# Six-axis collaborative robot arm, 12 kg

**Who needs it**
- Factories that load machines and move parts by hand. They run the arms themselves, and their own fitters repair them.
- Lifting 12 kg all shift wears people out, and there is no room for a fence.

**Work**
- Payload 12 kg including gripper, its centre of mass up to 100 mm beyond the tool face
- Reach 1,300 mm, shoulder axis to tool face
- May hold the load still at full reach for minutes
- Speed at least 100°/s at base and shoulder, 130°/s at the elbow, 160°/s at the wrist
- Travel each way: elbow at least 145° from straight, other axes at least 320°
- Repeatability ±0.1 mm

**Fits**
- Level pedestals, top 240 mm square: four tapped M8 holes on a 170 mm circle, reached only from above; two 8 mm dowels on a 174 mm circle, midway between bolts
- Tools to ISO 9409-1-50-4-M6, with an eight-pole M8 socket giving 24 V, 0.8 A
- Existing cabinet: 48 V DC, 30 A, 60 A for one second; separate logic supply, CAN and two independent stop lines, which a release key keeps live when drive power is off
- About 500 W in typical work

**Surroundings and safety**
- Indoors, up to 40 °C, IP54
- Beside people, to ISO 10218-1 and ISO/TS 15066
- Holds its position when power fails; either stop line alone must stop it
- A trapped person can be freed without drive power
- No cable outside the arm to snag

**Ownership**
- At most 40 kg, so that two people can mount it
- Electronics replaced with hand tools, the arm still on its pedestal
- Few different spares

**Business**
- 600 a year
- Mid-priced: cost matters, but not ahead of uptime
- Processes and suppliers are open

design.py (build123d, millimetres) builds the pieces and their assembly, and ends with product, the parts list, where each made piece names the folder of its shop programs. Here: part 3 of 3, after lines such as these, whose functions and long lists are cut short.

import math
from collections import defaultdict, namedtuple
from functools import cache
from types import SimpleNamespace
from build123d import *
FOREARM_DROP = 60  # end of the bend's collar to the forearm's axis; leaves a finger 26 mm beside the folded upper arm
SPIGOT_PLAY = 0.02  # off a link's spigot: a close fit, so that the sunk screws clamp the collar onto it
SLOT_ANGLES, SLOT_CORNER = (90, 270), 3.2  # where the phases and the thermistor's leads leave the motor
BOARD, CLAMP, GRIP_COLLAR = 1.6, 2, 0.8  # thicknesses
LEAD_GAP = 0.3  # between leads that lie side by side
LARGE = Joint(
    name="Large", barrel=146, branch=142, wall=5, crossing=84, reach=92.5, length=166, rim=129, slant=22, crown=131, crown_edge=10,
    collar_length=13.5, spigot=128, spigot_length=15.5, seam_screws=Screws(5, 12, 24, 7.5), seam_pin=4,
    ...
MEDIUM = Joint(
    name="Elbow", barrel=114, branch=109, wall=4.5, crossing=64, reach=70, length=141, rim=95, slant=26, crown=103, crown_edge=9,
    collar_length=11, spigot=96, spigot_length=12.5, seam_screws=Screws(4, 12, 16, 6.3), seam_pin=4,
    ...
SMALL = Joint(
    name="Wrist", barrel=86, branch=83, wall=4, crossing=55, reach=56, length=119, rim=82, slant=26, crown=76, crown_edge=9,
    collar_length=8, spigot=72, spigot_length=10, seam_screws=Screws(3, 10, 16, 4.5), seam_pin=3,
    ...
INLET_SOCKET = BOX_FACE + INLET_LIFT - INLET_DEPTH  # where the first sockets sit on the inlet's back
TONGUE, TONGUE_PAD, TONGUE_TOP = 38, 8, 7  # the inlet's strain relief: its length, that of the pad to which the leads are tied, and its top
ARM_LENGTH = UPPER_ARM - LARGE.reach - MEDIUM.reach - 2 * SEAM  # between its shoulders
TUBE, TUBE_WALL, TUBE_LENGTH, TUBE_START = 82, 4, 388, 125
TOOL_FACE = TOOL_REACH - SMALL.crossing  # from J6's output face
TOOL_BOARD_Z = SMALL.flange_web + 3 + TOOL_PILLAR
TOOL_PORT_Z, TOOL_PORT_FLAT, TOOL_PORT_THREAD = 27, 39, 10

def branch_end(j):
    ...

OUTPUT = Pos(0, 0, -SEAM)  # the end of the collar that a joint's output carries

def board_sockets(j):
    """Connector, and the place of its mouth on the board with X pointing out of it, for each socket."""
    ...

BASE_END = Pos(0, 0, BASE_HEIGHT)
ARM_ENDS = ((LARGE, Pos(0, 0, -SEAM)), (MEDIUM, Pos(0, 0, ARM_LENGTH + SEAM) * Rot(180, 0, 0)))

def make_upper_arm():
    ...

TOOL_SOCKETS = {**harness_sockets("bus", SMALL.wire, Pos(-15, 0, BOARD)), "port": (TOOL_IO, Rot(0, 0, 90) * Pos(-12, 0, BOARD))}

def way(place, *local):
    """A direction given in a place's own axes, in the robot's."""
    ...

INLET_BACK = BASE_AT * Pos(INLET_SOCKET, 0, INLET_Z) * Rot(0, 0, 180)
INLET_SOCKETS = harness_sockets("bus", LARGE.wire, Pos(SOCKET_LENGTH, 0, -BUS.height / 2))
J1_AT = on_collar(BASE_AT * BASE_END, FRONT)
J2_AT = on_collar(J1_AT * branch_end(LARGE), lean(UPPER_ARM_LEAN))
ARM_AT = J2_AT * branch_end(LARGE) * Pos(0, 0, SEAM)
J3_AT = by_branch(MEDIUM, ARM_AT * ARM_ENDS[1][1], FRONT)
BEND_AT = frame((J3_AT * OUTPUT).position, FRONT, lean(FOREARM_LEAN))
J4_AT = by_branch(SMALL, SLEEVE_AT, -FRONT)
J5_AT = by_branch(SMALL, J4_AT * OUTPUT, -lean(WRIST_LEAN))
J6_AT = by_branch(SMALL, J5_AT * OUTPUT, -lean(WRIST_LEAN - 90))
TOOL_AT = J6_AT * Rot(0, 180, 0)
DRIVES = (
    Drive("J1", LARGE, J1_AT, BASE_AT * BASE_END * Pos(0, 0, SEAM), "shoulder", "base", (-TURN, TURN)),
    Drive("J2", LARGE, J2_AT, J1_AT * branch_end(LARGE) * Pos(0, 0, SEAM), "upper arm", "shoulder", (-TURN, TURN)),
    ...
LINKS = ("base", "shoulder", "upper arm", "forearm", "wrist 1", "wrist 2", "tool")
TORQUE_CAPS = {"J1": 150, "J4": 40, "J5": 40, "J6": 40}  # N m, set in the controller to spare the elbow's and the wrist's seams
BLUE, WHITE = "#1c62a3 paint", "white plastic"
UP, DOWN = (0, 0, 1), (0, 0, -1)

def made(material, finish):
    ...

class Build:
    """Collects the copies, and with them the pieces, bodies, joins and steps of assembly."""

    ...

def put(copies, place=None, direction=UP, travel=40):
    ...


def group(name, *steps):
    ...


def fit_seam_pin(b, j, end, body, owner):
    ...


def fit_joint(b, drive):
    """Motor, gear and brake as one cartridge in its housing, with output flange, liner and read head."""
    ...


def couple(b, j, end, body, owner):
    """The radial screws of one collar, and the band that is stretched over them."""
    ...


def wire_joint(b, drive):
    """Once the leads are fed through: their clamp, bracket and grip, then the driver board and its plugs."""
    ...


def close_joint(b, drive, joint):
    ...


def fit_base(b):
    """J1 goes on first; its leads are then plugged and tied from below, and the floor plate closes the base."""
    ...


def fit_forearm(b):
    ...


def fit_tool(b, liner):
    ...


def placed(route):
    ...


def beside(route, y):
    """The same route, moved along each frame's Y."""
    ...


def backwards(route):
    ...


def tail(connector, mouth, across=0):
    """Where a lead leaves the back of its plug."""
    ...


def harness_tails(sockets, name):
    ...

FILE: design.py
def off_board(body, board_at, start, x, y, d):
    """From a plug's back along the board, and round a quarter turn down past it at x, y."""
    corner, bend = Vector(x, y, start.Z), 3 * d
    ahead = (corner - start).normalized()
    straight = [corner - ahead * bend] if (corner - start).length > bend + 1 else []
    return [*((body, board_at, p, ahead) for p in (start, *straight)), (body, board_at, corner - (0, 0, bend), DOWN)]


def lane(d, k):
    """The place across of lead k of a harness's three."""
    return (k - 1) * (d + LEAD_GAP)


def through_bore(drive, across, k):
    """From the plugs in the middle of the board, through the grip and down the output shaft; across is the frame that the leads turn to.
    They lie in waves, 3 % longer than the bore, and a full turn takes up 1.5 %."""
    j, at, body = drive.size, drive.at, drive.housing_body
    side, y, top, wave = way(across, 0, 1, 0), lane(j.bore_wire, k), j.reader_z - 2, j.cable_bore / 4 - 0.25
    twist = math.degrees(math.atan2(-side.dot(way(at, 1, 0, 0)), side.dot(way(at, 0, 1, 0))))
    waves = [(body if share < 0.5 else drive.output_body, at * Rot(0, 0, twist * share), (x, 0, top * (1 - share)), DOWN)
             for share, x in ((0, 0), (1 / 8, wave), (3 / 8, -wave), (5 / 8, wave), (7 / 8, -wave), (1, 0))]
    return off_board(body, at * Pos(0, 0, j.board_z), harness_tails(board_sockets(j), "bore")[k], 0, y, j.bore_wire) + beside(waves, y)


def through_branch(drive, k):
    """From the plugs at the board's edge, down through the clamp, beside the motor and out of the branch."""
    j, at, body = drive.size, drive.at, drive.housing_body
    y, bend = lane(j.wire, k), 4 * j.wire
    down = [(body, at, (j.wire_x, 0, j.brake_z + CLAMP), DOWN), (body, at, (j.wire_x, 0, j.crossing + bend), DOWN), (body, at, (j.wire_x + bend, 0, j.crossing), (1, 0, 0))]
    return off_board(body, at * Pos(0, 0, j.board_z), harness_tails(board_sockets(j), "branch")[k], j.edge_x, y, j.wire) + beside(down, y)

def lay_harness(b):
    j1, j2, j3, j4, j5, j6 = DRIVES
    thick, thin, ahead, tool_board_at = LARGE.wire, SMALL.wire, (1, 0, 0), TOOL_AT * Pos(0, 0, TOOL_BOARD_Z)
    up_the_base = [*(("base", INLET_BACK, (x, 0, 0), ahead) for x in (TONGUE - TONGUE_PAD, INLET_SOCKET - 30)), ("base", INLET_BACK, (INLET_SOCKET, 0, 30), UP)]
    along_arm = [("upper arm", ARM_AT, (0, 0, z), UP) for z in (20, ARM_LENGTH - 20)]
    along_forearm = [("forearm", BEND_AT, (0, 0, -14), DOWN), *(("forearm", BEND_AT, (x, 0, -FOREARM_DROP), ahead) for x in (40, TUBE_START + 40))]
    for k, colour in enumerate(("red", "black", "white")):
        from_inlet = [("base", INLET_BACK, harness_tails(INLET_SOCKETS, "bus")[k], ahead), *beside(up_the_base, lane(thick, k))]
        from_tool = off_board("tool", tool_board_at, harness_tails(TOOL_SOCKETS, "bus")[k], 0, lane(thin, k), thin)
        sections = [
            (thick, from_inlet, through_bore(j1, INLET_BACK, k)),
            (thick, through_branch(j1, k), through_bore(j2, J1_AT, k)),
            (thick, through_branch(j2, k) + beside(along_arm, lane(thick, k)), through_branch(j3, k)),
            (thin, through_bore(j3, BEND_AT, k) + beside(along_forearm, lane(thin, k)), through_branch(j4, k)),
            (thin, through_bore(j4, J5_AT, k), through_branch(j5, k)),
            (thin, through_bore(j5, J6_AT, k), through_branch(j6, k))]
        if colour != "red":  # no drive power goes on to the tool
            sections.append((thin, through_bore(j6, TOOL_AT, k), from_tool))
        b.cables += [{"d": d, "finish": f"{colour} plastic", "through": placed(near + backwards(far))} for d, near, far in sections]
    port = [("tool", tool_board_at, tail(*TOOL_SOCKETS["port"]), (0, 1, 0)), *(("tool", TOOL_AT, (0, y, TOOL_PORT_Z), (0, 1, 0)) for y in (16, TOOL_PORT_FLAT - 8))]
    b.cables.append({"d": 2.4, "finish": "grey plastic", "through": placed(port)})


def lay_motor_leads(b, drive):
    """From their plugs round the board's edge: the phases and the thermistor's leads slant through the brake plate's slots into the end turns, the coil's go into the brake."""
    j, body, r = drive.size, drive.housing_body, drive.size.wire_x
    for socket, angle, shift, d, colours in (("motor", SLOT_ANGLES[0], 0, j.phase, ("yellow", "blue", "green")), ("brake", SLOT_ANGLES[1], -2, 1.2, ("orange", "brown")),
                                             ("thermistor", SLOT_ANGLES[1], 2, 0.8, ("violet", "violet"))):
        (connector, mouth), at, bend = board_sockets(j)[socket], drive.at * Rot(0, 0, angle), 3 * d
        if socket == "brake":
            x, z, slant, inward = j.brake / 2, j.brake_z + j.brake_height / 2, 90, Vector(-1, 0, 0)
        else:
            x, z, slant, inward = j.stator / 2 - 4.5, j.plate_z - 0.5, 45, Vector(-1, 0, -1).normalized()
        corner, tangent = Vector(r, 0, z + (r - x) * inward.Z / inward.X), bend * math.tan(math.radians(slant / 2))
        down = [(body, at, corner + (0, 0, tangent), DOWN), (body, at, corner + inward * tangent, inward), (body, at, (x, 0, z), inward)]
        for k, ((across, _), colour) in enumerate(zip(connector.pins, colours)):
            y = shift + ((len(colours) - 1) / 2 - k) * (d + LEAD_GAP)
            route = off_board(body, at * Pos(0, 0, j.board_z), tail(connector, Rot(0, 0, -angle) * mouth, across), r, y, d) + beside(down, y)
            b.cables.append({"d": d, "finish": f"{colour} plastic", "through": placed(route)})


def build():
    b = Build()
    j1, j2, j3, j4, j5, j6 = joints = [fit_joint(b, drive) for drive in DRIVES]
    bend = fit_forearm(b)
    fit_base(b)
    arm = b.copy("Upper arm", make_upper_arm(), made("aluminium A356", BLUE), "upper arm", ARM_AT)
    b.order.append(group("upper arm", put(arm), *(fit_seam_pin(b, j, ARM_AT * end, "upper arm", arm) for j, end in ARM_ENDS)))
    inward = (-1, 0, 0)
    for step, size, end, body, owner in (
            (put("@J2 joint", J2_AT), LARGE, J1_AT * branch_end(LARGE), "shoulder", j1.housing),
            (put("@upper arm", ARM_AT), LARGE, J2_AT * branch_end(LARGE), "upper arm", j2.housing),
            (put("@J3 joint", J3_AT, inward), MEDIUM, J3_AT * branch_end(MEDIUM), "upper arm", j3.housing),
            (put("@forearm", J3_AT, DOWN), MEDIUM, BEND_AT, "forearm", bend),
            (put("@J4 joint", J4_AT, inward), SMALL, J4_AT * branch_end(SMALL), "forearm", j4.housing),
            (put("@J5 joint", J5_AT, inward), SMALL, J5_AT * branch_end(SMALL), "wrist 1", j5.housing),
            (put("@J6 joint", J6_AT, inward), SMALL, J6_AT * branch_end(SMALL), "wrist 2", j6.housing)):
        b.order += [step, *couple(b, size, end, body, owner)]
    tool_plate = fit_tool(b, j6.liner)
    for drive, joint in zip(DRIVES, joints):
        wire_joint(b, drive)
        close_joint(b, drive, joint)
        lay_motor_leads(b, drive)
    lay_harness(b)
    return b, joints, tool_plate


def seam_fits():
    """Every collar is bored to H7, and every spigot finished to h7."""
    sizes, fits = (LARGE, MEDIUM, SMALL), {}
    collars = [("Base", LARGE, BASE_END), ("Forearm bend", MEDIUM, Location()), *((f"{j.name} housing", j, branch_end(j)) for j in sizes)]
    spigots = [("Forearm sleeve", SMALL, Location()), *(("Upper arm", j, end) for j, end in ARM_ENDS), *((f"{j.name} output flange", j, OUTPUT) for j in sizes)]
    for seats, play, size in ((collars, 0, "H7"), (spigots, SPIGOT_PLAY, "h7")):
        for piece, j, end in seats:
            feature = {"at": (end * Pos(0, 0, -j.seam_screws.circle)).position, "d": j.spigot - play, "size": size}
            fits.setdefault(piece, {"features": []})["features"].append(feature)
    return fits


def hinges(drive):
    """The axis itself, and its motor's rotor."""
    inner, outer = sorted((drive.housing_body, drive.output_body), key=LINKS.index)
    line = {"type": "hinge", "at": drive.at.position, "axis": way(drive.at, *UP)}
    return [{"name": drive.name, "on": inner, "moves": outer, **line, "range": drive.travel},
            {"name": f"{drive.name} rotor", "on": drive.housing_body, "moves": f"{drive.name} rotor", **line}]


def capped(drive, torque):
    return min(torque, TORQUE_CAPS.get(drive.name, torque))


def gearing(drive, joint):
    """The flexspline turns against the wave generator; on J1 and J2 it stands still and the housing turns."""
    sense = 1 if LINKS.index(drive.housing_body) > LINKS.index(drive.output_body) else -1
    return {"follows": f"{drive.name} rotor", "drive": drive.name, "ratio": sense * drive.size.ratio, "between": [joint.wave, joint.cup], "unit": True}


if __name__ == "__main__":
    robot, joints, tool_plate = build()
    assembly = Compound(children=[
        *robot.copies("Base"),  # Base
        *robot.copies("Elbow brake hub"),  # Elbow brake hub
        *robot.copies("Elbow brake plate"),  # Elbow brake plate
        *robot.copies("Elbow cable clamp"),  # Elbow cable clamp
        *robot.copies("Elbow cap"),  # Elbow cap
        *robot.copies("Elbow cap gasket"),  # Elbow cap gasket
        *robot.copies("Elbow driver board"),  # Elbow driver board
        *robot.copies("Elbow gear carrier"),  # Elbow gear carrier
        *robot.copies("Elbow housing"),  # Elbow housing
        *robot.copies("Elbow lead bracket"),  # Elbow lead bracket
        *robot.copies("Elbow motor shaft"),  # Elbow motor shaft
        *robot.copies("Elbow output flange"),  # Elbow output flange
        *robot.copies("Elbow output shaft"),  # Elbow output shaft
        *robot.copies("Elbow seam band"),  # Elbow seam band
        *robot.copies("Elbow slide ring"),  # Elbow slide ring
        *robot.copies("Elbow stator support"),  # Elbow stator support
        *robot.copies("Floor plate"),  # Floor plate
        *robot.copies("Forearm bend"),  # Forearm bend
        *robot.copies("Forearm sleeve"),  # Forearm sleeve
        *robot.copies("Forearm tube"),  # Forearm tube
        *robot.copies("Large brake hub"),  # Large brake hub
        *robot.copies("Large brake plate"),  # Large brake plate
        *robot.copies("Large cable clamp"),  # Large cable clamp
        *robot.copies("Large cap"),  # Large cap
        *robot.copies("Large cap gasket"),  # Large cap gasket
        *robot.copies("Large driver board"),  # Large driver board
        *robot.copies("Large gear carrier"),  # Large gear carrier
        *robot.copies("Large heat block"),  # Large heat block
        *robot.copies("Large housing"),  # Large housing
        *robot.copies("Large lead bracket"),  # Large lead bracket
        *robot.copies("Large motor shaft"),  # Large motor shaft
        *robot.copies("Large output flange"),  # Large output flange
        *robot.copies("Large output shaft"),  # Large output shaft
        *robot.copies("Large seam band"),  # Large seam band
        *robot.copies("Large slide ring"),  # Large slide ring
        *robot.copies("Large stator support"),  # Large stator support
        *robot.copies("Lead grip 13"),  # Lead grip 13
        *robot.copies("Lead grip 18"),  # Lead grip 18
        *robot.copies("Lead grip 22"),  # Lead grip 22
        *robot.copies("Tool board"),  # Tool board
        *robot.copies("Tool flange body"),  # Tool flange body
        *robot.copies("Tool plate"),  # Tool plate
        *robot.copies("Tool seal"),  # Tool seal
        *robot.copies("Upper arm"),  # Upper arm
        *robot.copies("Wrist brake hub"),  # Wrist brake hub
        *robot.copies("Wrist brake plate"),  # Wrist brake plate
        *robot.copies("Wrist cable clamp"),  # Wrist cable clamp
        *robot.copies("Wrist cap"),  # Wrist cap
        *robot.copies("Wrist cap gasket"),  # Wrist cap gasket
        *robot.copies("Wrist driver board"),  # Wrist driver board
        *robot.copies("Wrist gear carrier"),  # Wrist gear carrier
        *robot.copies("Wrist housing"),  # Wrist housing
        *robot.copies("Wrist lead bracket"),  # Wrist lead bracket
        *robot.copies("Wrist motor shaft"),  # Wrist motor shaft
        *robot.copies("Wrist output flange"),  # Wrist output flange
        *robot.copies("Wrist output shaft"),  # Wrist output shaft
        *robot.copies("Wrist seam band"),  # Wrist seam band
        *robot.copies("Wrist slide ring"),  # Wrist slide ring
        *robot.copies("Wrist stator support"),  # Wrist stator support
        *robot.copies("Base connector"),  # Base connector
        *robot.copies("Base connector gasket"),  # Base connector gasket
        *robot.copies("Brake plug"),  # Brake plug
        *robot.copies("Brake socket"),  # Brake socket
        *robot.copies("Bus plug"),  # Bus plug
        *robot.copies("Bus socket"),  # Bus socket
        *robot.copies("Cable tie"),  # Cable tie
        *robot.copies("Elbow brake"),  # Elbow brake
        *robot.copies("Elbow brake disc"),  # Elbow brake disc
        *robot.copies("Elbow cable liner"),  # Elbow cable liner
        *robot.copies("Elbow circular spline"),  # Elbow circular spline
        *robot.copies("Elbow encoder read head"),  # Elbow encoder read head
        *robot.copies("Elbow flexspline"),  # Elbow flexspline
        *robot.copies("Elbow main bearing inner ring"),  # Elbow main bearing inner ring
        *robot.copies("Elbow main bearing outer ring"),  # Elbow main bearing outer ring
        *robot.copies("Elbow motor encoder ring"),  # Elbow motor encoder ring
        *robot.copies("Elbow motor seal"),  # Elbow motor seal
        *robot.copies("Elbow output encoder ring"),  # Elbow output encoder ring
        *robot.copies("Elbow output seal"),  # Elbow output seal
        *robot.copies("Elbow rotor"),  # Elbow rotor
        *robot.copies("Elbow stator"),  # Elbow stator
        *robot.copies("Elbow wave generator"),  # Elbow wave generator
        *robot.copies("Gap pad"),  # Gap pad
        *robot.copies("Large brake"),  # Large brake
        *robot.copies("Large brake disc"),  # Large brake disc
        *robot.copies("Large cable liner"),  # Large cable liner
        *robot.copies("Large circular spline"),  # Large circular spline
        *robot.copies("Large encoder read head"),  # Large encoder read head
        *robot.copies("Large flexspline"),  # Large flexspline
        *robot.copies("Large main bearing inner ring"),  # Large main bearing inner ring
        *robot.copies("Large main bearing outer ring"),  # Large main bearing outer ring
        *robot.copies("Large motor encoder ring"),  # Large motor encoder ring
        *robot.copies("Large motor plug"),  # Large motor plug
        *robot.copies("Large motor seal"),  # Large motor seal
        *robot.copies("Large motor socket"),  # Large motor socket
        *robot.copies("Large output encoder ring"),  # Large output encoder ring
        *robot.copies("Large output seal"),  # Large output seal
        *robot.copies("Large rotor"),  # Large rotor
        *robot.copies("Large stator"),  # Large stator
        *robot.copies("Large wave generator"),  # Large wave generator
        *robot.copies("Motor plug"),  # Motor plug
        *robot.copies("Motor socket"),  # Motor socket
        *robot.copies("O-ring 113x1.5"),  # O-ring 113x1.5
        *robot.copies("O-ring 13.5x1"),  # O-ring 13.5x1
        *robot.copies("O-ring 139x1.5"),  # O-ring 139x1.5
        *robot.copies("O-ring 18.5x1"),  # O-ring 18.5x1
        *robot.copies("O-ring 23.5x1"),  # O-ring 23.5x1
        *robot.copies("O-ring 62x1"),  # O-ring 62x1
        *robot.copies("O-ring 64.5x1"),  # O-ring 64.5x1
        *robot.copies("O-ring 85x1.5"),  # O-ring 85x1.5
        *robot.copies("Sealing washer"),  # Sealing washer
        *robot.copies("Signal plug"),  # Signal plug
        *robot.copies("Signal socket"),  # Signal socket
        *robot.copies("Spacer"),  # Spacer
        *robot.copies("Thermistor plug"),  # Thermistor plug
        *robot.copies("Thermistor socket"),  # Thermistor socket
        *robot.copies("Tool lead plug"),  # Tool lead plug
        *robot.copies("Tool lead socket"),  # Tool lead socket
        *robot.copies("Tool socket"),  # Tool socket
        *robot.copies("Wave washer 27"),  # Wave washer 27
        *robot.copies("Wave washer 32"),  # Wave washer 32
        *robot.copies("Wave washer 37"),  # Wave washer 37
        *robot.copies("Wrist brake"),  # Wrist brake
        *robot.copies("Wrist brake disc"),  # Wrist brake disc
        *robot.copies("Wrist bus plug"),  # Wrist bus plug
        *robot.copies("Wrist bus socket"),  # Wrist bus socket
        *robot.copies("Wrist cable liner"),  # Wrist cable liner
        *robot.copies("Wrist circular spline"),  # Wrist circular spline
        *robot.copies("Wrist encoder read head"),  # Wrist encoder read head
        *robot.copies("Wrist flexspline"),  # Wrist flexspline
        *robot.copies("Wrist main bearing inner ring"),  # Wrist main bearing inner ring
        *robot.copies("Wrist main bearing outer ring"),  # Wrist main bearing outer ring
        *robot.copies("Wrist motor encoder ring"),  # Wrist motor encoder ring
        *robot.copies("Wrist motor seal"),  # Wrist motor seal
        *robot.copies("Wrist output encoder ring"),  # Wrist output encoder ring
        *robot.copies("Wrist output seal"),  # Wrist output seal
        *robot.copies("Wrist rotor"),  # Wrist rotor
        *robot.copies("Wrist stator"),  # Wrist stator
        *robot.copies("Wrist wave generator"),  # Wrist wave generator
        *robot.copies("Bearing 6702 inner ring"),  # Bearing 6702 inner ring
        *robot.copies("Bearing 6702 outer ring"),  # Bearing 6702 outer ring
        *robot.copies("Bearing 6704 inner ring"),  # Bearing 6704 inner ring
        *robot.copies("Bearing 6704 outer ring"),  # Bearing 6704 outer ring
        *robot.copies("Bearing 6705 inner ring"),  # Bearing 6705 inner ring
        *robot.copies("Bearing 6705 outer ring"),  # Bearing 6705 outer ring
        *robot.copies("Bearing 6706 inner ring"),  # Bearing 6706 inner ring
        *robot.copies("Bearing 6706 outer ring"),  # Bearing 6706 outer ring
        *robot.copies("Bearing 6708 inner ring"),  # Bearing 6708 inner ring
        *robot.copies("Bearing 6708 outer ring"),  # Bearing 6708 outer ring
        *robot.copies("Bearing 6710 inner ring"),  # Bearing 6710 inner ring
        *robot.copies("Bearing 6710 outer ring"),  # Bearing 6710 outer ring
        *robot.copies("Bearing 6805 inner ring"),  # Bearing 6805 inner ring
        *robot.copies("Bearing 6805 outer ring"),  # Bearing 6805 outer ring
        *robot.copies("Button screw M3x8"),  # Button screw M3x8
        *robot.copies("Dowel 3x10"),  # Dowel 3x10
        *robot.copies("Dowel 3x14"),  # Dowel 3x14
        *robot.copies("Dowel 4x10"),  # Dowel 4x10
        *robot.copies("Dowel 4x14"),  # Dowel 4x14
        *robot.copies("Pillar 7x10"),  # Pillar 7x10
        *robot.copies("Pillar 8x10"),  # Pillar 8x10
        *robot.copies("Pillar 8x6"),  # Pillar 8x6
        *robot.copies("Pillar 10x10"),  # Pillar 10x10
        *robot.copies("Pillar 20x5"),  # Pillar 20x5
        *robot.copies("Pillar 22x5"),  # Pillar 22x5
        *robot.copies("Pillar 23x5"),  # Pillar 23x5
        *robot.copies("Pillar 25x5"),  # Pillar 25x5
        *robot.copies("Retaining ring for bore 37"),  # Retaining ring for bore 37
        *robot.copies("Retaining ring for bore 50"),  # Retaining ring for bore 50
        *robot.copies("Retaining ring for bore 62"),  # Retaining ring for bore 62
        *robot.copies("Retaining ring for shaft 30"),  # Retaining ring for shaft 30
        *robot.copies("Retaining ring for shaft 40"),  # Retaining ring for shaft 40
        *robot.copies("Retaining ring for shaft 50"),  # Retaining ring for shaft 50
        *robot.copies("Screw M2.5x14"),  # Screw M2.5x14
        *robot.copies("Screw M2x12"),  # Screw M2x12
        *robot.copies("Screw M2x8"),  # Screw M2x8
        *robot.copies("Screw M3x12"),  # Screw M3x12
        *robot.copies("Screw M3x20"),  # Screw M3x20
        *robot.copies("Screw M3x6"),  # Screw M3x6
        *robot.copies("Screw M4x16"),  # Screw M4x16
        *robot.copies("Screw M4x25"),  # Screw M4x25
        *robot.copies("Screw M5x14"),  # Screw M5x14
        *robot.copies("Screw M5x30"),  # Screw M5x30
        *robot.copies("Screw M6x20"),  # Screw M6x20
        *robot.copies("Screw M8x25"),  # Screw M8x25
        *robot.copies("Set screw M3x4"),  # Set screw M3x4
        *robot.copies("Sunk screw M3x10"),  # Sunk screw M3x10
        *robot.copies("Sunk screw M4x12"),  # Sunk screw M4x12
        *robot.copies("Sunk screw M5x12"),  # Sunk screw M5x12
    ])

    product = {
        "name": "Six-axis collaborative robot arm, 12 kg, 1,300 mm",
        "yearly": 600,
        "pieces": robot.pieces,
        "tolerances": seam_fits(),
        "bodies": robot.bodies,
        # Every screw is set with thread locker, the faces of each gear with anaerobic sealant, and each stator support lies on its saddle in heat paste, as the heat blocks do on bracket and housing.
        # On the caps' screws the locker is a dry nylon patch, since a liquid one cracks PC-ABS. The seams' screws are tightened crosswise, M5 to 6.9 N m, M4 to 3.4 N m and M3 to 1.4 N m, on dry, bare seats.
        # "glue" is epoxy on stators, rotors and the forearm, retaining compound on brake hubs, a removable one on the output encoders' rings, and the adhesive back of the cap gaskets and gap pads.
        "joins": robot.joins,
        # No axis has a hard stop: two processors on each board limit travel, speed and torque, and the controller keeps the links off each other and off the floor.
        # Each read head keeps its count of turns without power, and each board its rotor's phase and its joint's zero, calibrated on the finished arm.
        "joints": [hinge for drive in DRIVES for hinge in hinges(drive)],
        "couples": [gearing(drive, joint) for drive, joint in zip(DRIVES, joints)],
        "drives": [{"joint": drive.name, "by": [joint.stator, joint.rotor], "rated": capped(drive, drive.size.rated), "peak": capped(drive, drive.size.peak), "speed": drive.size.speed, "brake": True}
                   for drive, joint in zip(DRIVES, joints)],
        "tools": [{"on": tool_plate, "at": (TOOL_AT * Pos(0, 0, TOOL_FACE)).position, "payload_kg": 12}],
        # Rails, all 48 V extra-low voltage, from the cabinet through the base connector and in series through the six driver boards:
        #   Drive (red) and return (black): 10 A typical. The controller holds the sum of all axes to 30 A, and to 60 A for a second. 4 mm2 and 60 A plugs as far as J3, behind
        #     the cabinet's slow 32 A cut-out; 1.5 mm2 and 15 A plugs beyond, behind the slow 15 A fuse on the elbow's board; the three wrists share these 15 A.
        #     The cabinet's chopper, on the arm's side of the contactors, takes braking energy from 51 V.
        #   Logic: 1 A, fused at 3 A, on through every stop. Each driver board makes 3.3 V twice, 0.2 A for each processor; the tool board also 24 V, 1 A for the M8 socket, behind a resetting fuse.
        #   Enable A: 1.3 A, fused at 3 A. It alone feeds the brake coils and each board's 12 V for its gate drivers.
        #   Enable B: 1.2 mA. Without it each board's 12 V converter is off and a second switch in the brake's return is open.
        # Logic, both enables and a twisted CAN pair are the five cores of the white lead; the M8 socket's eight leads are drawn as one grey lead
        # Earth: the base connector's earth pin lies on its shell, and so through its two screws on the base.
        # Each motor: its board's three-phase bridge, by the yellow, blue and green leads (rated 20, 13 and 4.5 A; peak 31 A on J2, 19 A on J3; the torque caps hold J1 to 11 A and J4 to J6 to 4.8 A).
        #   Shunts of 1, 1.5 and 3 milliohms at a gain of 32 read to 51, 34 and 17 A either way; one count is 0.5 N m on J1 and J2.
        # Each winding's thermistor: by the violet leads to its board, which has another at its bridge and cuts the current back from 100 C.
        # Each brake: from enable A through two low-side switches in series, with a Zener clamp, on its board, by the orange and brown leads, 0.2 A at most.
        # Both encoders of a joint: the read head, whose header plugs into the underside of the board (3.3 V and SPI for each processor). Both are absolute, so a motor holds its load before its brake lifts.
        # Two channels: beside the processor that works the bridge, a monitor with its own supply, clock, CAN port, output sensor and current amplifiers checks travel, speed and torque, and can cut enable B on its board.
        # Stop button: on the cabinet and pendant. The drives ramp down, and after 0.5 s at most a safety relay opens each enable by a contact of its own, and its two contactors the drive rail.
        #   Either enable alone kills the gates and lets the springs close all six brakes, whatever the processors do. The cabinet drops each in turn before a start, and the boards report a core that stays live.
        # Freeing a person: the cabinet's hold-to-run release key feeds logic and the enables alone, from its standby battery if need be, and the chosen joint's brake lifts without drive power.
        #   Its board first closes the bridge's three lower transistors, which short the windings, so that the joint sinks slowly.
        # Each section of harness is a finished part: its two plugs pass liner, read head and board one after the other.
        "cables": robot.cables,
        "order": robot.order,
        "show": [
            {"move": {"J1": -35, "J2": 55, "J3": -2, "J4": -62, "J5": 0, "J6": 0}, "seconds": 1.2},
            {"move": {"J1": -35, "J2": 65.5, "J3": 5, "J4": -44.5, "J5": 0, "J6": 60}, "seconds": 0.7},
            {"move": {"J1": 20, "J2": 30, "J3": -35, "J4": -30, "J5": 80, "J6": 210}, "seconds": 1.4},
            {"move": {"J1": 75, "J2": 65.5, "J3": 5, "J4": -44.5, "J5": 0, "J6": 360}, "seconds": 1.4},
            {"move": {"J1": 0, "J2": 0, "J3": 0, "J4": 0, "J5": 0, "J6": 0}, "seconds": 2.2}],
        "stands": False,
        "mounted": ["Base-1"],
        "spec": {"grams": 35000, "volts": 48, "watts": 500, "ip": 54,
                 "mates": [[tool_plate, "PCD 50"], ["Base-1", "PCD 170"]]},
    }
